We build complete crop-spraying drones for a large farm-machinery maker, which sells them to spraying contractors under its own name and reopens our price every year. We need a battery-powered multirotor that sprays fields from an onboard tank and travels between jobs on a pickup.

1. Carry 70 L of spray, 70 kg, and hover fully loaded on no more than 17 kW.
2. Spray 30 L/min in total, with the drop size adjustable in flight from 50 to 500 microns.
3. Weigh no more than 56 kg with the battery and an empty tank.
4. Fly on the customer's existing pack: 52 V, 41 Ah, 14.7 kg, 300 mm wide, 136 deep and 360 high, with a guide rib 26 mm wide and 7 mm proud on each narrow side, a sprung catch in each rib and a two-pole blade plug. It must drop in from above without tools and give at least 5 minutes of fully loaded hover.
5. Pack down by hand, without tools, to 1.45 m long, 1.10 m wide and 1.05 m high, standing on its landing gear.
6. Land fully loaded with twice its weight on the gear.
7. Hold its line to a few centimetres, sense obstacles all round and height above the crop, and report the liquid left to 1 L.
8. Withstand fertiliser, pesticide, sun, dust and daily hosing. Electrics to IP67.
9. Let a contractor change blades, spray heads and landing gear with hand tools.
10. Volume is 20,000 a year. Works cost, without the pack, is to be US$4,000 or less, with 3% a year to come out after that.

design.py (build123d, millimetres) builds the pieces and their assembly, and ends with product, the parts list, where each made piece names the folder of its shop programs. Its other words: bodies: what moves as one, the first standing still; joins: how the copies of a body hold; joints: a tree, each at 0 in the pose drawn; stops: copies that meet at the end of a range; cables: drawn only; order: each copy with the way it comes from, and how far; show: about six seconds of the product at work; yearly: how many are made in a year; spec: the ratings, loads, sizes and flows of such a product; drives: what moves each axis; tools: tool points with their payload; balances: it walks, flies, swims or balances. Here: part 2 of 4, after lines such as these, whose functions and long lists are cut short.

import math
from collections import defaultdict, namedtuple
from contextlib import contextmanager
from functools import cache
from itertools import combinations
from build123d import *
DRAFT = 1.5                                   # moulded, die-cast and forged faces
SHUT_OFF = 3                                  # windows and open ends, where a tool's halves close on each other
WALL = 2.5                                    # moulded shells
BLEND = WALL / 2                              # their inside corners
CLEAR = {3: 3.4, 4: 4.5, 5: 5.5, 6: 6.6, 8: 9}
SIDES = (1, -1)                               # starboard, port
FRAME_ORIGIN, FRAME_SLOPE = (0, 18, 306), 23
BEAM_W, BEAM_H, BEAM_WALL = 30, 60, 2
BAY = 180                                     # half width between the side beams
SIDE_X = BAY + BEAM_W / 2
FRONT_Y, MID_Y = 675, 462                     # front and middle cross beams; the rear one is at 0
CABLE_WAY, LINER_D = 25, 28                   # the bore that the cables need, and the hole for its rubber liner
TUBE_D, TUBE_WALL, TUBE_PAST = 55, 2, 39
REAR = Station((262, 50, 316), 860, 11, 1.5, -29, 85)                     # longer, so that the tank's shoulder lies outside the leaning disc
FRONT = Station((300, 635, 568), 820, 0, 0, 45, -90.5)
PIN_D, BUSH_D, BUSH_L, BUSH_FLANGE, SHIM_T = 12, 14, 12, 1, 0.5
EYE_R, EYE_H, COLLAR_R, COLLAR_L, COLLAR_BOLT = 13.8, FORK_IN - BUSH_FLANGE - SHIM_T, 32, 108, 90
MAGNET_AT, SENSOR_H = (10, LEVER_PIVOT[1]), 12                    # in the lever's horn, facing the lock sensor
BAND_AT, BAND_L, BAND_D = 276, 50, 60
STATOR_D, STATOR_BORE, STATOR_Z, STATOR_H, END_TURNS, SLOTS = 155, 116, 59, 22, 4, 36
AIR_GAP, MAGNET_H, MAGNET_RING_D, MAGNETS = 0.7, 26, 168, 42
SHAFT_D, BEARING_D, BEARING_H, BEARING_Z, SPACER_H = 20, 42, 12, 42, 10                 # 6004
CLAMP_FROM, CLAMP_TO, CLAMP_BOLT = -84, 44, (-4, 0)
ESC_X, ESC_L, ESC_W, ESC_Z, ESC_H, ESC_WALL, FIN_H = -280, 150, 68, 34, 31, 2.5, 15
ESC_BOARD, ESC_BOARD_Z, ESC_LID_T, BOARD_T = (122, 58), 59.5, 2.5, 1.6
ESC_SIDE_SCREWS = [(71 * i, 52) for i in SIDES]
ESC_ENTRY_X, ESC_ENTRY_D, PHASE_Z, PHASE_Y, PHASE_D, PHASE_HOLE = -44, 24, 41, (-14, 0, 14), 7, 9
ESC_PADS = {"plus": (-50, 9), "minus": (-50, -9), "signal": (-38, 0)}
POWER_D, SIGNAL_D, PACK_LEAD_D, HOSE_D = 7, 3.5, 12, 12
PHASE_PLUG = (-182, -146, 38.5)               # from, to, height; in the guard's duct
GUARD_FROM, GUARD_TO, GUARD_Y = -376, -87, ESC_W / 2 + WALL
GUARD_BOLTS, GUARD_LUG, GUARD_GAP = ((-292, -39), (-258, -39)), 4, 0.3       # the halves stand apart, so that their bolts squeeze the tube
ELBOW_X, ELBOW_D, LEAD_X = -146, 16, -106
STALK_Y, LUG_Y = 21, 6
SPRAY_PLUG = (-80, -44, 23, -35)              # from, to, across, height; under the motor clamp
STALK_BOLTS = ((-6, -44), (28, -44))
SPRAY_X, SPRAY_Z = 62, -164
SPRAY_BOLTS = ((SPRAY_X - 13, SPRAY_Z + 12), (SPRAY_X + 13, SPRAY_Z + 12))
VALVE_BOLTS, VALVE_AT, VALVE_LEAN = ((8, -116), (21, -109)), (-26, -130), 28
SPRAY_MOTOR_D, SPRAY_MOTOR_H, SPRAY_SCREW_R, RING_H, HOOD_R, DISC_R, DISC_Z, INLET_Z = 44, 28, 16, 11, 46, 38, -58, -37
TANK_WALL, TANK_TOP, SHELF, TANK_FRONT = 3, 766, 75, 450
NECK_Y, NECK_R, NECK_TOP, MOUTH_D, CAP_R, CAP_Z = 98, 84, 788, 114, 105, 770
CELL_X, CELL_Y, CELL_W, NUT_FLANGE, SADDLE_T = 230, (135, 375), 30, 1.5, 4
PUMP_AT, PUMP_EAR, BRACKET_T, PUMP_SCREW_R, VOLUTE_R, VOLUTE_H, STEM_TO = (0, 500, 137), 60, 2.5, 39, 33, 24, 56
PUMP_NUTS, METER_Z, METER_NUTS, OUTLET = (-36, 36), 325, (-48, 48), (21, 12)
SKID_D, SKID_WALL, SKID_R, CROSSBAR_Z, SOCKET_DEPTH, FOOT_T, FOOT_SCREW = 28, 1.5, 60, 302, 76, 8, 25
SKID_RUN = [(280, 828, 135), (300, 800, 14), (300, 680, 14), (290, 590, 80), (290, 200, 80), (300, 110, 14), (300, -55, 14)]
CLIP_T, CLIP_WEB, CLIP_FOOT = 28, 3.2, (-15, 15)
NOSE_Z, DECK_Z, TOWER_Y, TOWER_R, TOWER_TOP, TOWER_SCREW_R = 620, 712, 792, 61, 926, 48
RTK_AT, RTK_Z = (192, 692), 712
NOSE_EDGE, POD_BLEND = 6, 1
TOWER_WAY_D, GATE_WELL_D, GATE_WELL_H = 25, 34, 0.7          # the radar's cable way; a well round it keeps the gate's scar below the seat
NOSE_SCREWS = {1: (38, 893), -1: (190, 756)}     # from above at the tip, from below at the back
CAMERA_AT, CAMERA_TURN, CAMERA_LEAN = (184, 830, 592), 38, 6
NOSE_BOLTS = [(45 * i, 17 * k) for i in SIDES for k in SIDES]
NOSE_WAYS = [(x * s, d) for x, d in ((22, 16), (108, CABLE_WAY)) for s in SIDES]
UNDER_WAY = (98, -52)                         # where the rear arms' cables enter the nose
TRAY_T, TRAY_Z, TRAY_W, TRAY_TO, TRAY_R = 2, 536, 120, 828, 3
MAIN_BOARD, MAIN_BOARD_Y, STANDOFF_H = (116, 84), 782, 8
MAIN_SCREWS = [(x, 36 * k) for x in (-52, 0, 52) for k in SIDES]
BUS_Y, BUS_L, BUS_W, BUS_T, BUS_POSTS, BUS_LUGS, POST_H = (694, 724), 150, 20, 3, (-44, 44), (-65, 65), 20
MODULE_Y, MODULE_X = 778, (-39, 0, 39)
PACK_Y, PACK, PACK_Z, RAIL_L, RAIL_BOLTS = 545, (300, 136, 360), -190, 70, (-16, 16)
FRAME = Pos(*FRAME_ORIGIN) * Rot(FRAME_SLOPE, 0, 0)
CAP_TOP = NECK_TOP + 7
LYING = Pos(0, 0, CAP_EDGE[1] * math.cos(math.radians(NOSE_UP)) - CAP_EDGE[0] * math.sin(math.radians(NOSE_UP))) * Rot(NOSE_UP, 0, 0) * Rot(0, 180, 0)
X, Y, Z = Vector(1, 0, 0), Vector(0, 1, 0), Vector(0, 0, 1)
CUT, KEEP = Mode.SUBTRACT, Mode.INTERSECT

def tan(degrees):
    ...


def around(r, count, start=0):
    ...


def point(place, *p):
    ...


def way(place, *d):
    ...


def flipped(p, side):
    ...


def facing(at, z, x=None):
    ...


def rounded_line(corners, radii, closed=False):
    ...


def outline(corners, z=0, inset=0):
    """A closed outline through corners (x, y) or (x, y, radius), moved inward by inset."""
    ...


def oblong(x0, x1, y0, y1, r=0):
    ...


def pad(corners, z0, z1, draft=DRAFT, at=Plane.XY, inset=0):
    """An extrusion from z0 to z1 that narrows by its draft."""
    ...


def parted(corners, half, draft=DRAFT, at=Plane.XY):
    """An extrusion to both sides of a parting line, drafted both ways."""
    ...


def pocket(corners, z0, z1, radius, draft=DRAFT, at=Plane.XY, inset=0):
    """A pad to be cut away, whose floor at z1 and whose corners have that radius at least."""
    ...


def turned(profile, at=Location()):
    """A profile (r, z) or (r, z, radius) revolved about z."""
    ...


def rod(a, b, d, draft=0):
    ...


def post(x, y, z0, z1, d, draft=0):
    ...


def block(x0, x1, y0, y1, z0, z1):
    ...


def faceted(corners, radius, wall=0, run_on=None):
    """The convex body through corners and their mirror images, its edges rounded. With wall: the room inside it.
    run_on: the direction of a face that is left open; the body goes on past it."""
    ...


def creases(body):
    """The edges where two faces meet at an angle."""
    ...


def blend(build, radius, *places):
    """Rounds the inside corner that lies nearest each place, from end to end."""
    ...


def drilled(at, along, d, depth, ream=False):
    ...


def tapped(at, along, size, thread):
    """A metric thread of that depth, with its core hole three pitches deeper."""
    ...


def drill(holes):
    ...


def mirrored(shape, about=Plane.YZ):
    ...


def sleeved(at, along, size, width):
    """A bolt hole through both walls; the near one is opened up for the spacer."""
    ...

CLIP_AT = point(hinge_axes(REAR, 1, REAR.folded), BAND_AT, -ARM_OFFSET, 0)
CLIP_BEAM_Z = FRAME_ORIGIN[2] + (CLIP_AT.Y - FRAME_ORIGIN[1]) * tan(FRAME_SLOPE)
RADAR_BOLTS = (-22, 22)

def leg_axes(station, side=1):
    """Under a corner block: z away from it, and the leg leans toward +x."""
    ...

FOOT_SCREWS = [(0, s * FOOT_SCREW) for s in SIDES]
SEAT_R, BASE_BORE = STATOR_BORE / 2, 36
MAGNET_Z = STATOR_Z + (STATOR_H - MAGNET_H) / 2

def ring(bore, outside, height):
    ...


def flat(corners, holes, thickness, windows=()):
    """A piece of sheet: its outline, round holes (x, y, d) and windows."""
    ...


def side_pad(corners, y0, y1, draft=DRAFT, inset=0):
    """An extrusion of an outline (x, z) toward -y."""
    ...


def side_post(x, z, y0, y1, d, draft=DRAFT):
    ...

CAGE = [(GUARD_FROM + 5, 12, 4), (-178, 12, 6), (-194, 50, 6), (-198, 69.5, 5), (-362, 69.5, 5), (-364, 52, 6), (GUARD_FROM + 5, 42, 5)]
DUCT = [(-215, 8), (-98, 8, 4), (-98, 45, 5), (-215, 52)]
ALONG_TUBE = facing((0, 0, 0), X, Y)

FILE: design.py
def guard_rooms():
    """The room inside a guard, and its openings for fins, leads and hose. Only the two end collars grip the tube."""
    r = TUBE_D / 2
    return [turned([(0, GUARD_FROM - 30), (r, GUARD_FROM - 30), (r, GUARD_FROM + 6), (r + 3, GUARD_FROM + 13), (r + 3, -190), (r + 1.6, GUARD_TO - 9), (r, GUARD_TO - 6), (r, GUARD_TO + 30), (0, GUARD_TO + 30)], ALONG_TUBE),
            pocket(CAGE, 0, GUARD_Y - WALL, BLEND, DRAFT, Plane.XZ, WALL), pocket(DUCT, 0, 25 - WALL, BLEND, 3, Plane.XZ, WALL),
            pocket(oblong(ESC_X - 71, ESC_X + 71, 60, 80), 0, 30, BLEND, SHUT_OFF, Plane.XZ), pocket(oblong(-106, -92, 34, 51), 0, 19, BLEND, SHUT_OFF, Plane.XZ),
            *(post(x, 0, -40, -20, d) & side_pad(oblong(x - 20, x + 20, -38, -10), 0, 10, SHUT_OFF) for x, d in ((ELBOW_X, ELBOW_D), (LEAD_X, 9)))]


@cache
def guard_half():
    """Half of the sleeve round the tube, with the slotted cage for the controller and the duct for the phase leads."""
    r, ((x0, z), (x1, _)) = TUBE_D / 2, GUARD_BOLTS
    with BuildPart() as guard:
        add(turned([(0, GUARD_FROM), (r, GUARD_FROM), (r + 4, GUARD_FROM + 2), (r + 5.5, GUARD_FROM + 12), (r + 5.5, -190), (r + 4, GUARD_TO - 2), (r, GUARD_TO), (0, GUARD_TO)], ALONG_TUBE))
        for hood, radius in ((side_pad(CAGE, 0, GUARD_Y), 3.2), (side_pad(DUCT, 0, 25, 3), 2.6)):
            add(hood.fillet(radius, hood.edges().group_by(Axis.Y)[0]))
        add(side_pad(oblong(x0 - 9, x1 + 9, z - 8, -26, 4), 0, GUARD_LUG))
        add(block(-500, 0, -GUARD_GAP, 60, -60, 90), mode=CUT)
        blend(guard, BLEND, (ESC_X, -30, 13), ((x0 + x1) / 2, -GUARD_LUG, -33), (-142, -25, 20))       # roots of cage, lug and duct
        for room in guard_rooms():
            add(room, mode=CUT)
        slots = [oblong(x, x + 5.5, low, low + 9, 1) for x in range(ESC_X - 42, ESC_X + 42, 10) for low in (24, 36, 48)]
        add([side_pad(slot, GUARD_Y + 0.5, GUARD_Y - WALL - 0.5, 3) for slot in slots], mode=CUT)
        add([side_post(ESC_X + x, h, GUARD_Y - WALL - 1, GUARD_Y + 1, CLEAR[4], -1) for x, h in ESC_SIDE_SCREWS], mode=CUT)
        add([side_post(*p, -1, GUARD_LUG + 1, CLEAR[4], -0.5) for p in GUARD_BOLTS], mode=CUT)
    return guard.part


def make_guard_right():
    return guard_half()


def make_guard_left():
    return mirrored(guard_half(), Plane.XZ)


# ---------------------------------------------------------------- atomizer

STALK = [(-22, -34.5, 7), (-20, -56, 7), (-8, -64, 8), (-10, -96, 20), (6, -144, 12), (30, SPRAY_Z, 8), (SPRAY_X + 32, SPRAY_Z, 7),
         (SPRAY_X + 29, -143, 10), (42, -86, 30), (38, -62, 8), (44, -54, 7), (44, -34.5, 7)]
STALK_BOSSES = [*STALK_BOLTS, *SPRAY_BOLTS, *VALVE_BOLTS]


def stalk_rooms():
    """The inside, with a boss left standing for each bolt; notches for the clamp, the disc motor, the valve and the lead."""
    room = side_pad(STALK, 0, STALK_Y - WALL, inset=WALL)
    room = room.fillet(5 - WALL, room.edges().group_by(Axis.Y)[0]).cut(*(side_post(*p, STALK_Y - 1, LUG_Y, 9.5) for p in STALK_BOSSES))
    notches = [oblong(STALK_BOLTS[0][0] - 9.8, STALK_BOLTS[1][0] + 9.8, -39, -30), oblong(SPRAY_X - 21.7, SPRAY_X + 21.7, SPRAY_Z - 4, SPRAY_Z + 5),
               [(-14, -131.2), (7.2, -131.2), (3.2, -122), (3.2, -106.8), (-14, -106.8)]]
    lead = rod((-16, 0, -80), (-2, 0, -80), 7) & side_pad(oblong(-15, -3, -85, -75), 0, 5, SHUT_OFF)
    return [room, *(side_pad(notch, 0, LUG_Y + 0.4, SHUT_OFF) for notch in notches), lead]


@cache
def stalk_half():
    """A cranked shell; its bolts pass through the lugs of the motor clamp, the valve and the disc motor."""
    with BuildPart() as stalk:
        shell = side_pad(STALK, 0, STALK_Y)
        add(shell.fillet(5, shell.edges().group_by(Axis.Y)[0]))
        for room in stalk_rooms():
            add(room, mode=CUT)
        add([side_post(*p, 0, STALK_Y + 1, CLEAR[4], -0.5) for p in STALK_BOSSES], mode=CUT)
    return stalk.part


def make_stalk_right():
    return stalk_half()


def make_stalk_left():
    return mirrored(stalk_half(), Plane.XZ)


SPRAY_SCREWS = around(SPRAY_SCREW_R, 3)
SPRAY_FLANGE, CAN_EDGE = 3, 1.5
HOOD_HOLES = [drilled((-29, 0, INLET_Z), X, 10, 7)]


@cache
def hood_moulding():
    """A cup round the disc motor, and a skirt that keeps the liquid on the disc. z = 0 is the foot of the stalk."""
    top, floor, r = -SPRAY_FLANGE - RING_H, -SPRAY_MOTOR_H, SPRAY_MOTOR_D / 2
    with BuildPart() as hood:
        add(turned([(6, floor), (r + 0.1, floor, CAN_EDGE), (r + 3, top), (r + 6, top), (r + 7, -46, 3), (HOOD_R - 1, -52.5, 3), (HOOD_R, DISC_Z), (HOOD_R - 3, DISC_Z), (HOOD_R - 3.4, -54.6, 1),
                    (r + 3.8, -48, 4), (r + 2.8, floor - 3, 1), (6.2, floor - 3)]))
        add([post(*p, floor + 1, floor - 4, CLEAR[3], -1) for p in SPRAY_SCREWS], mode=CUT)
    return hood.part


def make_atomizer_hood():
    with BuildPart() as hood:
        add(hood_moulding())
        drill(HOOD_HOLES)
    return hood.part


COLLAR_RING = (SPRAY_MOTOR_D + 8, 58, RING_H)


def make_atomizer_ring():
    return ring(*COLLAR_RING)


def d_bore(d, z0, z1, draft=0):
    """A shaft's section with its flat."""
    return post(0, 0, z0, z1, d, draft) & pad(oblong(-d, d / 2 - 0.6, -d, d), z0, z1, draft)


def make_atomizer_disc():
    """Radial ribs fling the liquid off the rim in drops."""
    under = DISC_Z - 5
    with BuildPart() as disc:
        add(turned([(0, under), (DISC_R - 0.2, under), (DISC_R, under + 2), (6, under + 2, 1), (5.7, under + 12), (0, under + 12)]))
        for k in range(24):
            add(pad(oblong(20, DISC_R - 1, -0.6, 0.6), under + 1.5, under + 4.5, 2).rotate(Axis.Z, 15 * k))
        add([d_bore(6.1, under + 3, under + 13, -0.6), post(0, 0, under - 1, under + 4, CLEAR[3])], mode=CUT)
    return disc.part


# ---------------------------------------------------------------- tank and pumps

def on_frame(x, y, z):
    return tuple(point(FRAME, x, y, z))


TANK_UPPER = [on_frame(92, 56, SHELF), on_frame(218, 74, SHELF), on_frame(274, 112, SHELF), on_frame(274, 400, SHELF), on_frame(226, 446, SHELF),
              (92, -22, 726), (218, -2, 704), (274, 40, 660), (274, 312, 660), on_frame(226, 446, 250), (92, 0, TANK_TOP), (176, 14, TANK_TOP), (176, 286, TANK_TOP)]
TANK_WAIST = [on_frame(132, 84, SHELF + 50), on_frame(172, 116, SHELF + 50), on_frame(172, 443, SHELF + 50), on_frame(172, 443, -40), (172, TANK_FRONT, 330),
              (172, TANK_FRONT, 232), (172, 212, 232), (136, 176, 242), (0, 166, 242), on_frame(0, 74, SHELF + 50)]
SUMP_HEEL, SUMP_FALL, SUMP_RISE = Vector(56, 268, 132), Vector(0, 182, 24).normalized(), Vector(0, -24, 158)     # floor and back wall, from their common edge
TANK_SUMP = [SUMP_HEEL + along + up for along in (Vector(), X * 60 + SUMP_FALL * 73) for up in (Vector(), SUMP_RISE)] + [SUMP_HEEL + X * 60 + SUMP_FALL * 163 + Z * z for z in (0, 137)]
TANK_WELL = [(60, 330, 190), (60, TANK_FRONT, 190), (56, TANK_FRONT, 106), (48, 390, 112)]
PUMP = Pos(*PUMP_AT)
TANK_SEATS = ([facing(on_frame(s * CELL_X, y, SHELF), way(FRAME, -Z)) for s in SIDES for y in CELL_Y]
              + [facing((x, TANK_FRONT, PUMP_AT[2]), Y) for x in PUMP_NUTS] + [facing((x, TANK_FRONT, METER_Z), Y) for x in METER_NUTS])
BUMPERS = [facing(Vector(x, SUMP_HEEL.Y, SUMP_HEEL.Z) + SUMP_FALL * 26, SUMP_FALL.cross(X)) for x in (-17, 17)]
NOTCH_D, WING_R, PIP_R, LOCK_Z = 24, MOUTH_D / 2 - 1, MOUTH_D / 2 + 4.5, -TANK_WALL - 0.15     # the cap's quarter-turn lock
LIP_HOLES = [drilled((x, NECK_Y + y, NECK_TOP), -Z, d, 5) for s in SIDES for x, y, d in ((0, s * WING_R, NOTCH_D), (s * PIP_R, 0, 4.5))]
TANK_HOLES = LIP_HOLES + [drilled(p.position, way(p, -Z), 9, 8) for p in TANK_SEATS + BUMPERS] + [drilled((0, TANK_FRONT, PUMP_AT[2]), -Y, 25, 8)]


@cache
def tank_body(wall):
    with BuildPart() as body:
        add(faceted(TANK_UPPER, 18, wall))
        for corners, radius in ((TANK_WAIST, 24), (TANK_SUMP, 16), (TANK_WELL, 12)):
            add(faceted(corners, radius, wall))
            fillet(list(creases(body.part)), 6 + wall)
        add(turned([(0, TANK_TOP - 8), (NECK_R + 4, TANK_TOP - 8), (NECK_R + 4, TANK_TOP - wall), (NECK_R - wall, TANK_TOP - wall, 2 + wall), (NECK_R - wall, NECK_TOP - wall, 5 - wall), (0, NECK_TOP - wall)], Pos(0, NECK_Y, 0)))
    return body.part


def make_tank():
    with BuildPart() as tank:
        add(tank_body(0))
        add(tank_body(TANK_WALL), mode=CUT)
        add(post(0, NECK_Y, TANK_TOP, NECK_TOP, MOUTH_D), mode=CUT)
        drill(TANK_HOLES)
    return tank.part


VENT_AT, CAP_SEAL, SEAL_R, LOCK_T = (0, 40), 4, NECK_R - 11, 4


def make_filler_cap():
    """z = 0 is the lip of the neck. A spigot centres it in the mouth, the gasket is stretched over a rib, and the ribbed skirt is the grip."""
    top, low = CAP_TOP - NECK_TOP, CAP_Z - NECK_TOP
    with BuildPart() as cap:
        add(turned([(0, CAP_SEAL), (WING_R - 2.4, CAP_SEAL), (WING_R - 2.2, LOCK_Z), (WING_R, LOCK_Z), (WING_R + 0.2, CAP_SEAL),
                    (SEAL_R - 1.6, CAP_SEAL), (SEAL_R - 1.5, 1.5), (SEAL_R + 0.4, 1.5), (SEAL_R + 0.5, CAP_SEAL),
                    (CAP_R - 6, CAP_SEAL), (CAP_R - 3.2, top - 6), (CAP_R - 2.6, low), (CAP_R, low), (CAP_R - 0.6, top - 5), (CAP_R - 5, top), (0, top)]))
        inside = turned([(0, low), (CAP_R - 1.5, low), (CAP_R - 1.5, top - 6), (CAP_R - 5.5, CAP_SEAL + 1), (0, CAP_SEAL + 1)])
        for k in range(12):
            add(pad(oblong(NECK_R + 2, CAP_R, -1, 1), CAP_SEAL, low + 6, 1).rotate(Axis.Z, 30 * k) & inside)
        add(post(*VENT_AT, -1, top + 1, 20), mode=CUT)
    return cap.part


def make_cap_lock():
    """Welded under the spigot. Its wings pass the lip's notches; their ramps draw the cap down, and a quarter turn on their pips click into the lip."""
    low, r = LOCK_Z - LOCK_T, NOTCH_D / 2 - 1
    with BuildPart() as lock:
        add(post(0, 0, low, LOCK_Z, 2 * WING_R + 0.3, 2))
        add([turned([(0, low), (r, low), (r - 0.1, LOCK_Z - 2), (r - 3.2, LOCK_Z), (0, LOCK_Z)], Pos(s * WING_R, 0)) for s in SIDES])
        add(post(0, 0, low, LOCK_Z, 2 * WING_R - 20, -2), mode=CUT)
        add([post(s * PIP_R, 0, LOCK_Z, LOCK_Z + 0.65, 4.2, 45) for s in SIDES])
    return lock.part


CAP_GASKET = (2 * SEAL_R, 2 * NECK_R - 8, 1.5 * CAP_SEAL)


def make_cap_gasket():
    return ring(*CAP_GASKET)


def make_tank_saddle():
    """Spreads a load cell's push over the tank's thin wall; the screw clamps it against the rivet nut's flange. z = 0 is the tank."""
    with BuildPart() as saddle:
        add(pad(oblong(-26, 26, -40, 40, 10), 0, -SADDLE_T, 2.5))
        add([post(0, 0, -NUT_FLANGE, 1, 13.6, -5), post(0, 0, -SADDLE_T, 0, CLEAR[6], -3)], mode=CUT)
    return saddle.part


PUMP_SCREWS = around(PUMP_SCREW_R, 4, 45)
BRACKET_Y, BRACKET_H, BRACKET_R, EAR_TO = TANK_FRONT + NUT_FLANGE - PUMP_AT[1], 80, 3, 38
EAR_HOLES = [(0, 0, 26.5), *((*p, CLEAR[4]) for p in PUMP_SCREWS)]
WEB_HOLES = [(0, 0, 34), *((x, 0, CLEAR[6]) for x in PUMP_NUTS)]


def make_pump_bracket():
    inner, t = PUMP_EAR - BRACKET_T, BRACKET_T
    with BuildPart() as bracket:
        add(pad([(PUMP_EAR, EAR_TO), (inner, EAR_TO), (inner, BRACKET_Y + t, BRACKET_R), (-inner, BRACKET_Y + t, BRACKET_R), (-inner, EAR_TO), (-PUMP_EAR, EAR_TO),
                 (-PUMP_EAR, BRACKET_Y, BRACKET_R + t), (PUMP_EAR, BRACKET_Y, BRACKET_R + t)], -BRACKET_H / 2, BRACKET_H / 2, 0))
        add(pad(oblong(-80, EAR_TO, -BRACKET_H / 2, BRACKET_H / 2, 10), -70, 70, 0, Plane.YZ), mode=KEEP)
        add([rod((-70, y, z), (70, y, z), d) for y, z, d in EAR_HOLES], mode=CUT)
        add([rod((x, BRACKET_Y - 1, z), (x, BRACKET_Y + t + 1, z), d) for x, z, d in WEB_HOLES], mode=CUT)
    return bracket.part


def tee_cores():
    """The two pump sockets, each with a seat for its O-ring."""
    end = PUMP_EAR - BRACKET_T
    socket = [(0, 0), (10, 0), (10.3, end - 27), (13.05, end - 27, 1.5), (13.3, end - 3), (14.6, end - 3, 1), (14.65, end), (30, end), (30, end + 50), (0, end + 50)]
    return [turned(socket, facing((0, 0, 0), s * X, Y)) for s in SIDES]


def branch_core():
    return turned([(0, 4), (7.2, 4), (7.8, 64), (30, 64), (30, 120), (0, 120)], facing((0, 0, 0), -Y, X))


def make_sump_tee():
    end = PUMP_EAR - BRACKET_T
    half = [(13.2, end - 32, 3), (16.2, end - 28), (16.2, end - 8, 3), (17.8, end - 6), (17.8, end)]
    with BuildPart() as tee:
        add(turned([(0, end), (0, -end), *((r, -z, *radius) for r, z, *radius in half[::-1]), *half], facing((0, 0, 0), X, Y)))
        add(rod((0, 0, 0), (0, -64, 0), 20.8))
        blend(tee, 1.5, (0, -10, 10))
        add([*tee_cores(), branch_core()], mode=CUT)
    return tee.part


def outlet_core():
    y, z = OUTLET
    return turned([(0, 8), (4, 8), (4.45, STEM_TO), (12, STEM_TO), (12, 110), (0, 110)], facing((0, y, z), X, Y))


WEB_WAIST = (34.07, 3.5)


def make_pump_volute():
    """Inlet on the axis, with a rounded relief at its root; a tangent outlet that ends as the stem for a 12 mm push-in union, and three bosses for the motor's screws."""
    y, z = OUTLET
    with BuildPart() as volute:
        add(turned([(0, -25), (12.5, -25), (12.8, -23), (13.02, 1, 1), (15, 1, 2), (17, 0), (VOLUTE_R - 0.3, 0), (VOLUTE_R, z, 30), (VOLUTE_R - 0.3, VOLUTE_H), (0, VOLUTE_H)]))
        add([turned([(0, 0), (4.5, 0), (4.8, z), (4.5, VOLUTE_H), (0, VOLUTE_H)], Pos(*p)) for p in PUMP_SCREWS[1:]])
        # a waisted web ties each boss to the wall
        u, v = WEB_WAIST
        for k in range(1, 4):
            turn = Rot(0, 0, 45 + 90 * k)
            add(pad([(u - 2.2, 0.2 - v), (u, -v), (PUMP_SCREW_R, 0), (u, v), (u - 2.2, v - 0.2)], 0, VOLUTE_H, 0).moved(turn))
            add([turned([(0, 0), (BLEND + 0.33, 0), (BLEND + 0.03, z), (BLEND + 0.33, VOLUTE_H), (0, VOLUTE_H)], turn * Pos(u, s * v)) for s in SIDES], mode=CUT)
        add(turned([(0, 14), (6.5, 14), (6.5, STEM_TO - 16), (HOSE_D / 2, STEM_TO - 14), (HOSE_D / 2, STEM_TO - 1), (5.6, STEM_TO), (0, STEM_TO)], facing((0, y, z), X, Y)))
        blend(volute, BLEND, (25, y, z - 6.5))
        add(turned([(0, -26), (10, -26), (10.3, 3), (VOLUTE_R - 3.3, 3, 1.5), (VOLUTE_R - 3, VOLUTE_H + 1), (0, VOLUTE_H + 1)]), mode=CUT)
        add([post(*p, -1, VOLUTE_H + 1, CLEAR[4], -0.5) for p in PUMP_SCREWS[1:]], mode=CUT)
        add(outlet_core(), mode=CUT)
    return volute.part


def make_impeller():
    """Six swept-back vanes on a disc; the flat in its hub takes the torque, and a screw the suction."""
    with BuildPart() as impeller:
        add(turned([(0, 6), (5.2, 6), (5.5, 15.5), (27, 15.5), (27.1, 17.5), (0, 17.5)]))
        for k in range(6):
            add(pad([(9, -1), (18, 2.5, 14), (24, 11), (22.2, 11.8), (16.8, 4.3, 12), (8.4, 1)], 16, 4, 1).rotate(Axis.Z, 60 * k))
        add([d_bore(6.1, 8, 18, -0.6), post(0, 0, 5, 9, CLEAR[3])], mode=CUT)
    return impeller.part


# ---------------------------------------------------------------- landing gear and arm clips

def leg_line(station, along):
    """A point on a leg's axis, so far from the corner block."""
    place, lean = leg_axes(station)
    return point(place * Rot(0, lean, 0), 0, 0, along)


LEG_START, LEG_BOLT = 24, 58
SKID_CORNERS = [leg_line(FRONT, LEG_START), *map(Vector, SKID_RUN), leg_line(REAR, LEG_START)]
LEG_WAY = (SKID_CORNERS[1] - SKID_CORNERS[0]).normalized()
TEE_AT = SKID_CORNERS[0] + LEG_WAY * ((CROSSBAR_Z - SKID_CORNERS[0].Z) / LEG_WAY.Z)
TEE_ACROSS = X.cross(LEG_WAY).normalized()
TEE_LEG = Vector(LEG_WAY.X, math.sqrt(1 - LEG_WAY.X ** 2), 0)      # the leg, in the tee's own axes
BAR_D, BAR_FROM, BAR_BOLT, TEE_L = 28, 22, 44, 30
BAR_HALF = TEE_AT.X - BAR_FROM
BAR_RADAR = (-30, 30)


def skid_holes(side):
    holes = [drilled(leg_line(st, LEG_BOLT) + way(leg_axes(st)[0], Y) * 15, way(leg_axes(st)[0], -Y), CLEAR[5], 31) for st in (FRONT, REAR)]
    holes.append(drilled(TEE_AT + TEE_ACROSS * 15, -TEE_ACROSS, CLEAR[5], 31))
    return [h._replace(at=flipped(h.at, side), along=flipped(h.along, side)) for h in holes]


def skid(side):
    corners = [flipped(p, side) for p in SKID_CORNERS]
    with BuildPart() as hoop:
        with BuildSketch(Plane(corners[0], z_dir=corners[1] - corners[0])):
            Circle(SKID_D / 2)
            Circle(SKID_D / 2 - SKID_WALL, mode=CUT)
        sweep(path=rounded_line(corners, [SKID_R] * len(corners)))
        drill(skid_holes(side))
    return hoop.part


def make_skid_right():
    return skid(1)


def make_skid_left():
    return skid(-1)


def socket_holes(station):
    lean = Rot(0, -leg_axes(station)[1], 0)
    return [drilled((0, 21, LEG_BOLT), -Y, CLEAR[5], 43), *(drilled(point(lean, *p, FOOT_T), way(lean, -Z), CLEAR[6], FOOT_T + 2) for p in FOOT_SCREWS)]


@cache
def socket_casting(station):
    """z runs down the leg; the foot lies aslant under the corner block."""
    lean = leg_axes(station)[1]
    slant, r = Rot(0, -lean, 0), SKID_D / 2
    with BuildPart() as socket:
        add(pad([(-21, -12, 10), (-8, -FOOT_SCREW - 8, 7), (8, -FOOT_SCREW - 8, 7), (21, -12, 10), (21, 12, 10), (8, FOOT_SCREW + 8, 7), (-8, FOOT_SCREW + 8, 7), (-21, 12, 10)], -40, 40, 1))
        add(block(-60, 60, -60, 60, 0, FOOT_T).moved(slant), mode=KEEP)
        add(post(0, 0, -30, SOCKET_DEPTH, 2 * r + 10.5, 0.8) & block(-99, 99, -60, 60, 0, 200).moved(slant))
        add(turned([(0, LEG_START), (r + 0.05, LEG_START), (r + 0.55, SOCKET_DEPTH - 1), (r + 1.3, SOCKET_DEPTH), (0, SOCKET_DEPTH)]), mode=CUT)
        add(post(0, 0, -30, LEG_START - 4, 2 * r + 1.5, 1) & block(-99, 99, -60, 60, -1, 200).moved(slant), mode=CUT)
    return socket.part


def leg_socket(station):
    with BuildPart() as socket:
        add(socket_casting(station))
        drill(socket_holes(station))
    return socket.part


def make_front_leg_socket():
    return leg_socket(FRONT)


def make_rear_leg_socket():
    return leg_socket(REAR)


def tee_bores():
    return [rod(TEE_LEG * -TEE_L, TEE_LEG * TEE_L, SKID_D), rod((0, 0, 0), (-58, 0, 0), BAR_D - 0.02)]


def tee_length():
    """What lies between the T's three open ends; they lean as the mould's shut-offs do."""
    return pad(oblong(-58, 40, -50, 50), 0, 20, SHUT_OFF) & pad(oblong(-70, 70, -TEE_L, TEE_L), 0, 20, SHUT_OFF, Plane((0, 0, 0), x_dir=TEE_LEG.cross(Z), z_dir=Z))


@cache
def tee_half():
    """Half of the T that clamps the crossbar to a leg; one bolt goes through each tube."""
    with BuildPart() as tee:
        add([rod(TEE_LEG * -TEE_L, TEE_LEG * TEE_L, SKID_D + 8), rod((0, 0, 0), (-58, 0, 0), BAR_D + 7)])
        add(tee_length(), mode=KEEP)
        add(tee_bores(), mode=CUT)
        add([post(x, 0, 0, 20, CLEAR[5], -1) for x in (0, -BAR_BOLT)], mode=CUT)
    return tee.part


def make_tee_front():
    return tee_half()


def make_tee_back():
    return mirrored(tee_half(), Plane.XY)


CROSSBAR_HOLES = [drilled((x, 0, 15), -Z, CLEAR[5], 31) for x in (TEE_AT.X - BAR_BOLT, BAR_BOLT - TEE_AT.X)] + [h for x in BAR_RADAR for h in sleeved((x, 0, BAR_D / 2), -Z, 5, BAR_D)]


def make_crossbar():
    with BuildPart() as bar:
        with BuildSketch(Plane.YZ):
            Circle(BAR_D / 2)
            Circle(BAR_D / 2 - SKID_WALL, mode=CUT)
        extrude(amount=BAR_HALF, both=True)
        drill(CROSSBAR_HOLES)
    return bar.part


CLIP_WALL_X, CLIP_WALL_Y = BAY + BEAM_W - CLIP_AT.X, CLIP_BEAM_Z - CLIP_AT.Z
ANTENNA_AT = (-28, -62)


def clip_cores():
    """Holes for the inserts: two in the foot, one for the antenna."""
    x, y = ANTENNA_AT
    return [[rod((CLIP_WALL_X - 40, CLIP_WALL_Y + k, 0), (CLIP_WALL_X + 12, CLIP_WALL_Y + k, 0), 6) for k in CLIP_FOOT], [rod((x, y - 40, 0), (x, y + 10, 0), 6)]]


def make_arm_clip():
    """A ribbed C that the folded rear arm's rubber band presses into. x outward, y up, origin on the tube."""
    x, y, r, half = CLIP_WALL_X, CLIP_WALL_Y, BAND_D / 2, CLIP_T / 2
    shape = [(x, y + 27, 3), (x, y - 45, 10), (-78, 10, 30), (-72, -44, 20), (-44, -62, 12), (-8, -62, 6), (-4, -52, 2), (26, -46, 6), (22, 48, 6), (-30, 50, 20), (x + 22, y + 27, 8)]
    mouth = [(0, 1 - r), (12, 1 - r), (50, -38), (50, 38), (12, r - 1), (0, r - 1)]
    jaws = [(25, -27), (-24, -36, r), (-36, 24, r), (2, 31.5, 20), (22.4, 38)]       # the pockets' way round the C
    bosses = [(facing((x, y + k, 0), X, Y), 6, 16) for k in CLIP_FOOT] + [(facing((*ANTENNA_AT, 0), Y, X), 7, 14)]
    with BuildPart() as clip:
        add(parted(shape, half, 1))
        for s in SIDES:
            add(pocket([*shape[:8], *jaws, *shape[8:]], s * half, s * CLIP_WEB / 2, CLIP_WEB / 2, 1, inset=CLIP_WEB), mode=CUT)
        for place, radius, length in bosses:
            add(turned([(0, 1), (radius, 1), (radius, length, radius - 0.5), (0, length)], place))
            blend(clip, 1, *(point(place, 0, 0, length) + Z * s * CLIP_WEB / 2 for s in SIDES))
        for s in SIDES:
            add([post(0, 0, 0, s * (half + 1), BAND_D, -4), pad(mouth, 0, s * (half + 1), -4).rotate(Axis.Z, REAR.lean)], mode=CUT)
        add([pin for pins in clip_cores() for pin in pins], mode=CUT)
    return clip.part


# ---------------------------------------------------------------- nose and battery bay

NOSE_BACK = FRONT_Y + BEAM_W / 2


def on_front_beam(x, z):
    """The point of the front beam's front face at that height."""
    foot = point(FRAME, x, NOSE_BACK, 0)
    return x, foot.Y - (z - foot.Z) * tan(FRAME_SLOPE), z


NOSE_RIM = [(46, 912, NOSE_Z), (128, 858, NOSE_Z), (222, 768, NOSE_Z)]
NOSE_UPPER = [*NOSE_RIM, (222, 650, NOSE_Z), (140, 626, NOSE_Z), (84, 858, 686), (216, 758, 646), (216, 656, 652), (88, 770, DECK_Z - 8), (70, 690, DECK_Z - 14), (50, 838, DECK_Z - 8)]
NOSE_LOWER = [*NOSE_RIM, (222, 745, NOSE_Z), on_front_beam(134, NOSE_Z), on_front_beam(126, 506), (56, 858, 512), (112, 822, 520), (206, 760, 540), (206, 745, 540), (50, 842, 506)]
CAMERA = Pos(*CAMERA_AT) * Rot(0, 0, CAMERA_TURN) * Rot(0, 90 + CAMERA_LEAN, 0)


def camera_pod(top, low):
    """Corners of the two bulges that carry the side cameras, between two heights."""
    level = Pos(CAMERA_AT[0], CAMERA_AT[1], 0) * Rot(0, 0, CAMERA_TURN)
    lean = lambda z: (min(z, NOSE_Z) - CAMERA_AT[2]) * tan(CAMERA_LEAN) - max(z - NOSE_Z, 0) * 0.5
    return [tuple(point(level, lean(z), s * (27 - max(NOSE_Z - z, 3 * (z - NOSE_Z)) * 0.08), z)) for z in (top, low) for s in SIDES] + [(70, 884 - abs(z - NOSE_Z) * 0.4, z + dz) for z, dz in ((top, 0), (low, 0))]


def mound(x, y, z0, z1, r, draft):
    """A cone with a rounded top edge."""
    return turned([(0, z0), (r, z0), (r - (z1 - z0) * tan(draft), z1, BLEND), (0, z1)], Pos(x, y))


@cache
def nose_body(upper, wall):
    s, pod_z = (1, 642) if upper else (-1, 566)
    with BuildPart() as body:
        add(faceted(NOSE_UPPER if upper else NOSE_LOWER, NOSE_EDGE, wall, -s * Z))
        add(faceted(camera_pod(NOSE_Z, pod_z) + [(100, 770, NOSE_Z), (100, 775, pod_z)], NOSE_EDGE, wall, -s * Z))
        if upper:
            add(mound(0, TOWER_Y, 660, DECK_Z - wall, TOWER_R + 7 - wall, 5))
            add([mound(k * RTK_AT[0], RTK_AT[1], NOSE_Z, RTK_Z - wall, 29 - wall, 3.5) for k in SIDES])
        add(block(-300, 300, 500, 1000, NOSE_Z, NOSE_Z + s * 200), mode=KEEP)
        if not wall:
            blend(body, POD_BLEND, *((k * 142, 825, pod_z) for k in SIDES))
            if upper:
                blend(body, BLEND, (0, TOWER_Y - TOWER_R, DECK_Z), *((k * RTK_AT[0], RTK_AT[1] + 26, 660) for k in SIDES))
    return body.part


TOWER_SCREWS = [(x, TOWER_Y + y) for x, y in around(TOWER_SCREW_R, 3, 90)]
COVER_HOLES = [drilled((0, TOWER_Y, DECK_Z), -Z, TOWER_WAY_D, WALL + 1)]
COVER_SCREWS = {up: [(s * x, y) for s in SIDES] for up, (x, y) in NOSE_SCREWS.items()}
RTK_STUD = 12

def screw_seats(shell, upper):
    """Wells for the screws that go in from this shell, and bosses for those that come from the other."""
    s = 1 if upper else -1
    far, skin = NOSE_Z + s * 120, nose_body(upper, WALL / 2)
    add([post(*p, NOSE_Z, far, d, -0.7) & skin for d, places in ((13.4, COVER_SCREWS[s]), (8.2, COVER_SCREWS[-s])) for p in places])
    for p in COVER_SCREWS[s] + COVER_SCREWS[-s]:
        root = max((hit for hit, _ in nose_body(upper, WALL).find_intersection_points(Axis((*p, NOSE_Z), s * Z))), key=lambda hit: s * hit.Z)
        blend(shell, BLEND, root)
    add([post(*p, NOSE_Z + s * WALL, far, 8.8, -0.7) for p in COVER_SCREWS[s]], mode=CUT)
    add([post(*p, NOSE_Z - s, NOSE_Z + s * (WALL + 1), CLEAR[4]) for p in COVER_SCREWS[s]], mode=CUT)
    add([post(*p, NOSE_Z, far, 3.4, 0.6) & nose_body(upper, WALL) for p in COVER_SCREWS[-s]], mode=CUT)


def cover_moulding():
    with BuildPart() as cover:
        add(nose_body(True, 0))
        add(nose_body(True, WALL), mode=CUT)
        screw_seats(cover, True)
        add([post(*p, DECK_Z - 4, DECK_Z + 1, CLEAR[4]) for p in TOWER_SCREWS], mode=CUT)
        add([post(s * RTK_AT[0], RTK_AT[1], RTK_Z - 4, RTK_Z + 1, RTK_STUD + 0.4) for s in SIDES], mode=CUT)
        add(post(0, TOWER_Y, DECK_Z, DECK_Z - GATE_WELL_H, GATE_WELL_D, 60), mode=CUT)
    return cover.part


def make_nose_cover():
    with BuildPart() as cover:
        add(cover_moulding())
        drill(COVER_HOLES)
    return cover.part


def camera_axes(side):
    return facing(flipped(CAMERA.position, side), flipped(way(CAMERA, Z), side), flipped(way(CAMERA, X), side))


LAMP, BELLY_WAY = facing((0, 826, 506), -Z, X), facing((0, 716, 506), -Z, X)
TUB_HOLES = ([drilled(point(FRAME, x, NOSE_BACK, 0), way(FRAME, Y), d, 5) for x, d in NOSE_WAYS] + [drilled(point(FRAME, x, NOSE_BACK, z), way(FRAME, Y), CLEAR[5], 5) for x, z in NOSE_BOLTS]
             + [drilled(p.position, way(p, -Z), RTK_STUD + 0.4, 5) for p in (camera_axes(1), camera_axes(-1), LAMP)] + [drilled(BELLY_WAY.position, Z, 20, 8)]
             + [drilled(point(FRAME, s * UNDER_WAY[0], NOSE_BACK, UNDER_WAY[1]), way(FRAME, Y), CABLE_WAY, 5) for s in SIDES])


@cache
def tub_moulding():
    with BuildPart() as tub:
        add(nose_body(False, 0))
        add(nose_body(False, WALL), mode=CUT)
        screw_seats(tub, False)
    return tub.part


def make_nose_tub():
    with BuildPart() as tub:
        add(tub_moulding())
        drill(TUB_HOLES)
    return tub.part


def make_radome():
    """A thin cup over the turning radar; it is bonded to the radar's base."""
    h, r = TOWER_TOP - DECK_Z, TOWER_R
    with BuildPart() as dome:
        add(turned([(r - WALL, 0), (r, 0), (r - 5, h, 6), (0, h), (0, h - WALL), (r - 5 - WALL, h - WALL, 6 - WALL)]))
    return dome.part


TRAY_FOOT = on_front_beam(0, TRAY_Z)[1] + WALL / math.cos(math.radians(FRAME_SLOPE))
TRAY_FLANGE = 68
TRAY_HOLES = ([(x, MAIN_BOARD_Y + y, 4.2) for x, y in MAIN_SCREWS] + [(x, y, CLEAR[4]) for x in BUS_POSTS for y in BUS_Y]
              + [(x, MODULE_Y + 22 * k, CLEAR[3]) for x in MODULE_X for k in SIDES])
FLANGE_HOLES = [*((x, z, CLEAR[5]) for x, z in NOSE_BOLTS), *((x, 0, d) for x, d in NOSE_WAYS[:2])]


def make_nose_tray():
    """A shelf, bolted to the front beam, for the bus bars, the board and the modules."""
    up, out = way(FRAME, Z), way(FRAME, Y)
    foot = Vector(0, TRAY_FOOT, TRAY_Z)
    knee = foot + Vector(0, TRAY_T * tan((90 - FRAME_SLOPE) / 2), TRAY_T)
    tip = foot + up * TRAY_FLANGE
    section = [(TRAY_TO, TRAY_Z), (TRAY_TO, TRAY_Z + TRAY_T), (knee.Y, knee.Z, TRAY_R), tuple(tip + out * TRAY_T)[1:], tuple(tip)[1:], (foot.Y, foot.Z, TRAY_R + TRAY_T)]
    with BuildPart() as tray:
        add(pad(section, -TRAY_W / 2, TRAY_W / 2, 0, Plane.YZ))
        add([post(x, y, TRAY_Z - 1, TRAY_Z + 3, d) for x, y, d in TRAY_HOLES], mode=CUT)
        add([rod(point(FRAME, x, NOSE_BACK, z), point(FRAME, x, NOSE_BACK + 6, z), d) for x, z, d in FLANGE_HOLES], mode=CUT)
    return tray.part


BUS_OUTLINE = oblong(-BUS_L / 2, BUS_L / 2, -BUS_W / 2, BUS_W / 2, 3)
BUS_HOLES = [(x, 0, CLEAR[4]) for x in BUS_POSTS] + [(x, 0, CLEAR[5]) for x in BUS_LUGS] + [(NOSE_WAYS[0][0], 0, CLEAR[6])]


def make_bus_bar():
    return flat(BUS_OUTLINE, BUS_HOLES, BUS_T)  # 60 mm2 of copper


RAIL_X = PACK[0] / 2 + 0.5
RAIL_SECTION = [(RAIL_X, -21), (BAY, -21), (BAY, 21), (RAIL_X, 21), (RAIL_X, 13.5), (RAIL_X + 7, 13.5), (RAIL_X + 7, -13.5), (RAIL_X, -13.5)]
RAIL_VOIDS = [oblong(RAIL_X + 10, BAY - 3, s * 5, s * 18) for s in SIDES]
RAIL_HOLES = [tapped((BAY, 0, z), -X, 5, 13) for z in RAIL_BOLTS]


def make_battery_rail():
    """An extruded channel that guides the rib on the battery's side."""
    with BuildPart() as rail:
        with BuildSketch():
            add(Face(outline(RAIL_SECTION), [outline(v) for v in RAIL_VOIDS]))
        extrude(amount=RAIL_L / 2, both=True)
        drill(RAIL_HOLES)
    return rail.part


# ---------------------------------------------------------------- standard parts

CAP_HEAD = {3: (5.5, 2.5), 4: (7, 3), 5: (8.5, 4), 6: (10, 5), 8: (13, 6)}                    # ISO 4762: head, key
BUTTON_HEAD = {3: (5.7, 1.65, 2), 4: (7.6, 2.2, 2.5), 5: (9.5, 2.75, 3), 6: (10.5, 3.3, 4), 8: (14, 4.4, 5)}   # ISO 7380: head, height, key
LOCK_NUT = {4: (7, 3.2, 5), 5: (8, 4.7, 6.2), 6: (10, 5.2, 7)}                                # ISO 10511: flats, hexagon, height
WASHER_H = 1.6


def hexagon(flats, z0, z1):
    return pad(around(flats / math.sqrt(3), 6), z0, z1, 0)


def solid(*parts, less=()):
    """A bought part's outside."""
    with BuildPart() as unit:
        add(parts)
        if less:
            add(less, mode=CUT)
    return unit.part


@cache
def cap_screw(d, length):
    head, key = CAP_HEAD[d]
    return solid(turned([(0, -length), (d / 2 - 0.5, -length), (d / 2, 0.5 - length), (d / 2, 0), (head / 2, 0), (head / 2, 0.9 * d), (0.45 * head, d), (0, d)]), less=[hexagon(key, 0.45 * d, d)])


@cache
def button_screw(d, length):
    head, h, key = BUTTON_HEAD[d]
    return solid(turned([(0, -length), (d / 2 - 0.5, -length), (d / 2, 0.5 - length), (d / 2, 0), (head / 2, 0), (head / 2, 0.15 * h), (0.45 * head, 0.4 * h), (0.2 * head, h), (0, h)]), less=[hexagon(key, 0.35 * h, h)])


def tapping_screw(d, length):
    return solid(turned([(0, -length), (0.4, -length), (d / 2, 0.8 * d - length), (d / 2, 0), (4, 0), (4, 2), (2.6, 3.5), (0, 3.5)]))


@cache
def lock_nut(d):
    flats, h, top = LOCK_NUT[d]
    return solid(hexagon(flats, 0, h), post(0, 0, h, top, 0.9 * flats), less=[post(0, 0, 0, top, d)])


def thin_nut(d, flats):
    return solid(hexagon(flats, 0, d / 2), less=[post(0, 0, 0, d / 2, d)])


def make_bearing_inner():
    return ring(SHAFT_D, 27, BEARING_H)


def make_bearing_outer():
    return ring(27.4, BEARING_D, BEARING_H)


def make_hinge_bush():
    return solid(turned([(PIN_D / 2 + 0.01, BUSH_FLANGE), (10, BUSH_FLANGE), (10, 0), (BUSH_D / 2, 0), (BUSH_D / 2, BUSH_FLANGE - BUSH_L), (PIN_D / 2 + 0.01, BUSH_FLANGE - BUSH_L)]))


def make_sealed_nut():
    return solid(turned([(3, NUT_FLANGE), (6.5, NUT_FLANGE), (6.5, 0), (4.5, 0), (4.5, -17), (0, -17), (0, -15.5), (3, -15.5)]))


def o_ring(bore, cord):
    return solid(Solid.make_torus((bore + cord) / 2, cord / 2))


def grommet(bore, hole, wall, squeeze=0.2):
    """z = 0 is the near face of the wall."""
    r, h = bore / 2, hole / 2
    return solid(turned([(r, 1.4), (h + 2, 1.4), (h + 2, 0), (h + squeeze, 0), (h + squeeze, -wall), (h + squeeze + 0.7, -wall), (h, -wall - 2), (r, -wall - 2)]))


def liner(bore, hole, length):
    """A flanged rubber sleeve that keeps cables off the edges of a hole."""
    return solid(post(0, 0, -length, 0, hole + 0.4), post(0, 0, 0, 1.5, hole + 3), less=[post(0, 0, -length, 1.5, bore)])


def hose_nut(at, along):
    """The lock nut that holds a 12 mm hose on a fitting; at is its mouth."""
    return hexagon(17, -11, 0).moved(facing(at, along))


# ---------------------------------------------------------------- bought units

def arm_tube(station):
    """Along x from the hinge pin, with its holes for bolts, cables and hose."""
    length = station.length
    r, x = TUBE_D / 2, length + ESC_X + ESC_ENTRY_X
    holes = [post(COLLAR_BOLT, 0, -40, 40, CLEAR[5]), rod((length + CLAMP_BOLT[0], -40, 0), (length + CLAMP_BOLT[0], 40, 0), CLEAR[5]), post(x, 0, 0, 40, ESC_ENTRY_D)]
    holes += [post(length + ELBOW_X, 0, 0, -40, ELBOW_D), post(length + LEAD_X, 0, 0, -40, 9)] * (station is REAR)
    return solid(rod((0, 0, 0), (length + TUBE_PAST, 0, 0), TUBE_D), less=[rod((0, 0, 0), (length + TUBE_PAST, 0, 0), 2 * (r - TUBE_WALL)), *holes])


def make_stator():
    """Laminated teeth with a coil on each."""
    r, top = STATOR_D / 2, STATOR_Z + STATOR_H
    with BuildPart() as stator:
        add(turned([(SEAT_R + 0.02, STATOR_Z), (r, STATOR_Z), (r, top), (SEAT_R + 0.02, top)]))
        add([block(SEAT_R + 4, r + 1, -0.7, 0.7, STATOR_Z, top).rotate(Axis.Z, 360 * (k + 0.5) / SLOTS) for k in range(SLOTS)], mode=CUT)
        add([block(SEAT_R + 5, r - 2.5, -4.4, 4.4, STATOR_Z - END_TURNS, top + END_TURNS).rotate(Axis.Z, 360 * k / SLOTS) for k in range(SLOTS)])
    return stator.part


def make_magnet_ring():
    r, top = STATOR_D / 2 + AIR_GAP, MAGNET_Z + MAGNET_H
    return solid(turned([(r, MAGNET_Z), (MAGNET_RING_D / 2 - 0.03, MAGNET_Z), (MAGNET_RING_D / 2 - 0.03, top), (r, top)]),
                 less=[block(r - 1, r + 3, -0.8, 0.8, MAGNET_Z, top).rotate(Axis.Z, 360 * k / MAGNETS) for k in range(MAGNETS)])


def entry_hole(lane):
    """Where a lead passes the controller's lid."""
    x, y = ESC_PADS[lane]
    return ESC_ENTRY_X + (x - ESC_ENTRY_X) * 0.9, y * 0.55


def make_lid_seal():
    """Each of the three leads has a lipped hole of its own."""
    holes = [(*entry_hole(lane), SIGNAL_D if lane == "signal" else POWER_D) for lane in ESC_PADS]
    return solid(grommet(0, ESC_ENTRY_D + 3, ESC_LID_T, 0.7), less=[post(x - ESC_ENTRY_X, y, -9, 9, d) for x, y, d in holes])


def make_phase_plug():
    """Both halves, mated, on a self-adhesive saddle."""
    x0, x1, z = PHASE_PLUG
    return solid(block(x0, x1, -20, 20, 20, z + 5), less=[rod((x0, 0, 0), (x1, 0, 0), TUBE_D)])


def make_spray_plug():
    """Both halves, mated, on a self-adhesive saddle that lies on the motor clamp's ribs."""
    x0, x1, y, z = SPRAY_PLUG
    return solid(block(x0, x1, y - 11, y + 7, z - 7, z + 11), less=[rod((x0, 0, 0), (x1, 0, 0), TUBE_D + 12)])


LUG_T, LUG_TO, PACK_LUG_MOUTH = 2, 22, Vector(0, -23, 22)


def make_arm_lug():
    """One barrel takes the leads of both arms on its side."""
    return solid(block(-6, 10, -6, 6, 0, LUG_T), rod((8, 0, 5.6), (LUG_TO, 0, 5.6), 11), less=[post(0, 0, 0, LUG_T, CLEAR[5])])


def make_pack_lug():
    """A cranked lug whose barrel lies in line with the lead from the socket."""
    return solid(block(-10, 10, -10, 9, 0, LUG_T), block(-10, 10, -10, -7.5, 0, 35), rod(PACK_LUG_MOUTH, PACK_LUG_MOUTH + way(FRAME, Y) * 16, 15), less=[post(0, 0, 0, LUG_T, CLEAR[6])])


def make_hose_union():
    """z = 0 is the end of the pump's stem."""
    return solid(post(0, 0, -13.5, 10, 19), less=[post(0, 0, -13.5, 0, HOSE_D), post(0, 0, 0, 10, 9)])


def make_lock_sensor():
    return solid(pad(oblong(-7, 7, -7, 7, 2), 0, SENSOR_H, 0), less=[post(0, 0, 0, SENSOR_H, CLEAR[3])])


SHAFT_END = DISC_Z - 2


def make_disc_motor():
    r = SPRAY_MOTOR_D / 2
    body = turned([(0, 0), (28, 0), (28, -SPRAY_FLANGE), (25.9, -SPRAY_FLANGE), (25.9, -13), (r, -13), (r, -SPRAY_MOTOR_H, CAN_EDGE), (3.05, -SPRAY_MOTOR_H), (3.05, -20), (12, -20), (12, -5), (0, -5)])
    return solid(body, block(-20.5, 20.5, -LUG_Y, LUG_Y, 0, 18), less=[*(rod((x - SPRAY_X, -9, z - SPRAY_Z), (x - SPRAY_X, 9, z - SPRAY_Z), CLEAR[4]) for x, z in SPRAY_BOLTS),
                                                                      *(post(*p, -SPRAY_MOTOR_H, 7 - SPRAY_MOTOR_H, 3) for p in SPRAY_SCREWS)])


def make_disc_motor_rotor():
    return solid(post(0, 0, -19.9, -5.1, 23), post(0, 0, -19, -45, 6), d_bore(6, SHAFT_END, -45), less=[post(0, 0, SHAFT_END, SHAFT_END + 9, 3)])


BARB_TIP, BARB_WAY = Vector(-54, 0, INLET_Z + 15), Vector(-1, 0, 1).normalized()


def make_inlet_barb():
    """Its nozzle snaps through the hood's skirt, and pours on the middle of the disc."""
    knee = Vector(-39, 0, INLET_Z)
    nozzle = turned([(0, 12), (4.5, 12), (4.5, 21), (5.5, 24.2), (5, 24.2), (5, 29.1), (6.5, 29.1), (6.5, 45), (0, 45)], facing((0, 0, INLET_Z), -X))
    return solid(nozzle, rod(knee, BARB_TIP, 11), hose_nut(BARB_TIP, BARB_WAY), less=[rod((-12, 0, INLET_Z), knee - X * 2, 7), rod(knee - BARB_WAY, BARB_TIP, 8)])


VALVE = Pos(VALVE_AT[0], 0, VALVE_AT[1]) * Rot(0, -VALVE_LEAN, 0)


def make_valve():
    """Along z; its tab goes between the stalk's halves."""
    bolts = [point(VALVE.inverse(), x, 0, z) for x, z in VALVE_BOLTS]
    last = bolts[-1]
    return solid(post(0, 0, -17, 17, 26), post(0, 0, -32, 32, 11), *(hose_nut(Z * 32 * s, Z * s) for s in SIDES), rod((0, -24, 0), (0, 24, 0), 24), block(0, last.X + 5, -LUG_Y, LUG_Y, last.Z - 6, last.Z + 6),
                 less=[post(0, 0, -32, 32, 8), *(rod(p - Y * 9, p + Y * 9, CLEAR[4]) for p in bolts)])


def make_hose_elbow():
    """The hose is pushed into it outside the tube and drawn back; its two tabs then lie between tube and guard."""
    r = TUBE_D / 2
    return solid(post(0, 0, 8 - r, -60, ELBOW_D - 0.1), block(-13, 13, -3, 3, -r, -r - 1.9), post(0, 0, -r - 6, -r - 10, 22), rod((0, 0, -54), (26, 0, -54), 11), hose_nut((26, 0, -54), X),
                 less=[post(0, 0, 8 - r, -57, 9), rod((0, 0, -54), (26, 0, -54), 8)])


PUMP_FLANGE = 6


def make_pump_motor():
    """Sealed can and stator; the liquid side has only the magnet that the impeller sits on."""
    r, top = VOLUTE_R - 3, VOLUTE_H + PUMP_FLANGE
    body = turned([(3.05, 18.5), (r - 0.3, 18.5), (r - 0.3, 19.7), (r - 1.65, 19.7), (r - 1.65, 22.6), (r - 0.3, 22.6), (r - 0.3, VOLUTE_H), (45, VOLUTE_H), (45, top), (29, top), (29, 52), (26, 54), (26, 76, 4),
                   (0, 76), (0, 58), (13, 58), (13, 26), (3.05, 26)])
    return solid(body, less=[post(*p, VOLUTE_H, top, CLEAR[4]) for p in PUMP_SCREWS])


def make_pump_rotor():
    return solid(post(0, 0, 26.1, 57.9, 25), post(0, 0, 18, 27, 6), d_bore(6, 8, 18), less=[post(0, 0, 8, 16, 3)])


def make_strainer():
    return solid(post(0, 0, 0, 46, 19), less=[post(0, 0, 0, 44.5, 15.6), block(-10, 10, -3, 3, 6, 40), block(-3, 3, -10, 10, 6, 40)])


METER_PORTS = (-20, 20)


def make_flow_meter():
    """x across, y away from the tank; two upright channels."""
    return solid(pad(oblong(-38, 38, -38, 38, 8), 0, 40, 4, Plane.ZX), block(-57, 57, 0, 4, -10, 10), *(post(x, 20, -56, 56, 13) for x in METER_PORTS),
                 *(hose_nut((x, 20, 56 * s), Z * s) for x in METER_PORTS for s in SIDES),
                 less=[*(post(x, 20, -56, 56, 9) for x in METER_PORTS), *(rod((x, 0, 0), (x, 4, 0), CLEAR[6]) for x in METER_NUTS)])


CELL_OUT, CELL_UNDER, CELL_TOP = CELL_X - SIDE_X, 16, SHELF - SADDLE_T - BEAM_H / 2


def make_load_cell():
    """A bending beam: its foot stands on the side beam, its free end carries the tank."""
    w = CELL_W / 2
    return solid(block(-13, 10, -w, w, 0, CELL_UNDER), block(-13, CELL_OUT + 10, -w + 5, w - 5, CELL_UNDER, CELL_TOP - 5), post(CELL_OUT, 0, CELL_TOP - 5, CELL_TOP, 18),
                 less=[post(CELL_OUT, 0, 0, CELL_TOP, CLEAR[6]), rod((19, -w, 26), (19, w, 26), 12), *(post(0, 8 * s, 0, 13, 5) for s in SIDES)])


SOCKET_Y = FRONT_Y - BEAM_W / 2


def make_battery():
    """14 pouch cells in a case with handle, guide ribs, sprung catches and a two-pole plug that hangs over the socket."""
    x, y, top, reach = PACK[0] / 2, PACK[1] / 2, PACK_Z + PACK[2], SOCKET_Y - PACK_Y
    catch = lambda s: pad([(s * (x + 6), -RAIL_L / 2 - 0.05), (s * (x + 8.1), -RAIL_L / 2 - 0.05), (s * (x + 7), -RAIL_L / 2 - 9), (s * (x + 6), -RAIL_L / 2 - 9)], -8, 8, 0, Plane.XZ)
    return solid(pad(oblong(-x, x, -y, y, 16), PACK_Z, top, 0), block(-x - 7, x + 7, -13, 13, -110, 60), *map(catch, SIDES), block(-55, 55, y - 5, reach - 2, BEAM_H / 2, 85),
                 *(block(5 * s, 35 * s, reach - 30, reach - 20, 5, BEAM_H / 2) for s in SIDES), pad([(-95, top), (-75, top + 42, 14), (75, top + 42, 14), (95, top)], -14, 14, 0, Plane.XZ),
                 less=[pad(oblong(-66, 66, top, top + 27, 8), -20, 20, 0, Plane.XZ), *(block(k, k + 8, -y, 3 - y, PACK_Z + 30, top - 50) for k in range(-112, 112, 18))])


SOCKET_SEAL, SOCKET_SEAL_ROOM, SOCKET_SEAL_T = oblong(-42.5, 42.5, -37, -13, 3), oblong(-38.5, 38.5, -33, -17, 1), 3


def make_socket_seal():
    """A foam frame round the blades, as the pack's plug squeezes it. z = 0 is the floor of its groove."""
    return flat(SOCKET_SEAL, [], SOCKET_SEAL_T, [SOCKET_SEAL_ROOM])


def make_battery_socket():
    low, high = BEAM_H / 2 - SOCKET_SEAL_T, BEAM_H / 2 + 1
    groove = pad(SOCKET_SEAL, low, high, 0).cut(pad(SOCKET_SEAL_ROOM, low, high, 0))
    return solid(block(-58, 58, -40, 0, -26, BEAM_H / 2), less=[groove, *(block(4.9 * s, 35.1 * s, -30.1, -19.9, 4, 31) for s in SIDES), *(rod((x, 0, z), (x, -13, z), 5) for x, z in NOSE_BOLTS)])


REAR_PLATE = 6


def make_rear_camera():
    """On the rear beam: a plate that the radar clamps, and a hooded camera above it."""
    y = -BEAM_W / 2
    return solid(block(-32, 32, y - REAR_PLATE, y, -6, 44), pad(oblong(y - 40, y + 8, 40, 70, 7), -33, 33, 0, Plane.YZ), block(-30, 30, y - 52, y - 6, 70, 77), rod((0, y - 40, 55), (0, y - 46, 55), 22),
                 less=[rod((x, y, 8), (x, y - REAR_PLATE, 8), CLEAR[4]) for x in RADAR_BOLTS])


def make_rear_radar():
    y = BEAM_W / 2 + REAR_PLATE
    return solid(pad(oblong(-37, 37, -18, 38, 8), y, y + 46, 5, Plane.XZ), less=[rod((x, -y, 8), (x, -y - 11, 8), 4) for x in RADAR_BOLTS])


def make_ground_radar():
    r = BAR_D / 2
    return solid(block(-40, 40, -10, 26, -r - 14, -r), pad(oblong(-56, 56, -42, 10, 8), -22, -68, 4, Plane.XZ), less=[post(x, 0, -r, -r - 13, 5) for x in BAR_RADAR])


def make_tower_radar():
    r = TOWER_R - WALL - 0.05
    return solid(post(0, 0, 0, 10, 2 * r, math.degrees(math.atan(5 / (TOWER_TOP - DECK_Z)))), post(0, 0, 10, 60, 84), block(-46, 46, -9, 9, 60, 190), less=[post(x, y - TOWER_Y, 0, 9, 4) for x, y in TOWER_SCREWS])


def studded(*parts):
    """A sensor that is fixed by one hollow M12 stud, through which its lead goes."""
    return solid(*parts, post(0, 0, 0, -12, RTK_STUD))


def make_rtk_antenna():
    return studded(turned([(0, 0), (21.5, 0), (20.5, 27, 3), (0, 27)]))


def make_side_camera():
    return studded(pad(oblong(-22, 22, -21, 21, 9), 0, 9, 8), turned([(0, 9), (17, 9), (16, 18), (13, 18), (8, 24, 8), (0, 25)]))


def make_lamp():
    return studded(pad(oblong(-44, 44, -13, 13, 5), 0, 16, 8))


def make_rod_antenna():
    return solid(turned([(0, -7), (2.5, -7), (2.5, 0), (10, 0), (9, 8), (5, 10), (4.5, 98, 3), (0, 98)]))


def make_sump_bumper():
    """A rubber foot; its barbed stem is pushed through the wall and seals the hole."""
    return solid(turned([(0, -7), (4, -7), (5.9, -3.4), (5.1, -3.4), (5.1, 0), (7, 0), (6.5, 16, 2), (0, 16)]))


def make_vent():
    return solid(turned([(0, 0), (10, 0), (10, -3.05), (10.4, -3.05), (9.7, -4.6), (0, -4.6)]), turned([(0, 0), (24, 0), (23, 14, 4), (0, 16)]), block(-4, 4, 16, 42, 0.5, 7))


def make_module():
    return solid(pad(oblong(-18, 18, -28, 28, 4), 0, -20, 2), less=[post(0, 22 * s, 0, -7, 3) for s in SIDES])


def make_insulator():
    return solid(hexagon(15, 0, POST_H), less=[post(0, 0, 0, 8, 4), post(0, 0, POST_H - 9, POST_H, 4)])


# ---------------------------------------------------------------- layout, in the order of assembly

PLACES, BODIES, STEPS = defaultdict(list), defaultdict(list), [[]]
JOINS, JOINTS, STOPS, DRIVES, CABLES = [], [], [], [], []
FASTENERS, SPACERS = {}, {}


def spot(p):
    return [round(v, 3) for v in point(LYING, p)]


def toward(d):
    return [round(v, 6) for v in way(LYING, d)]
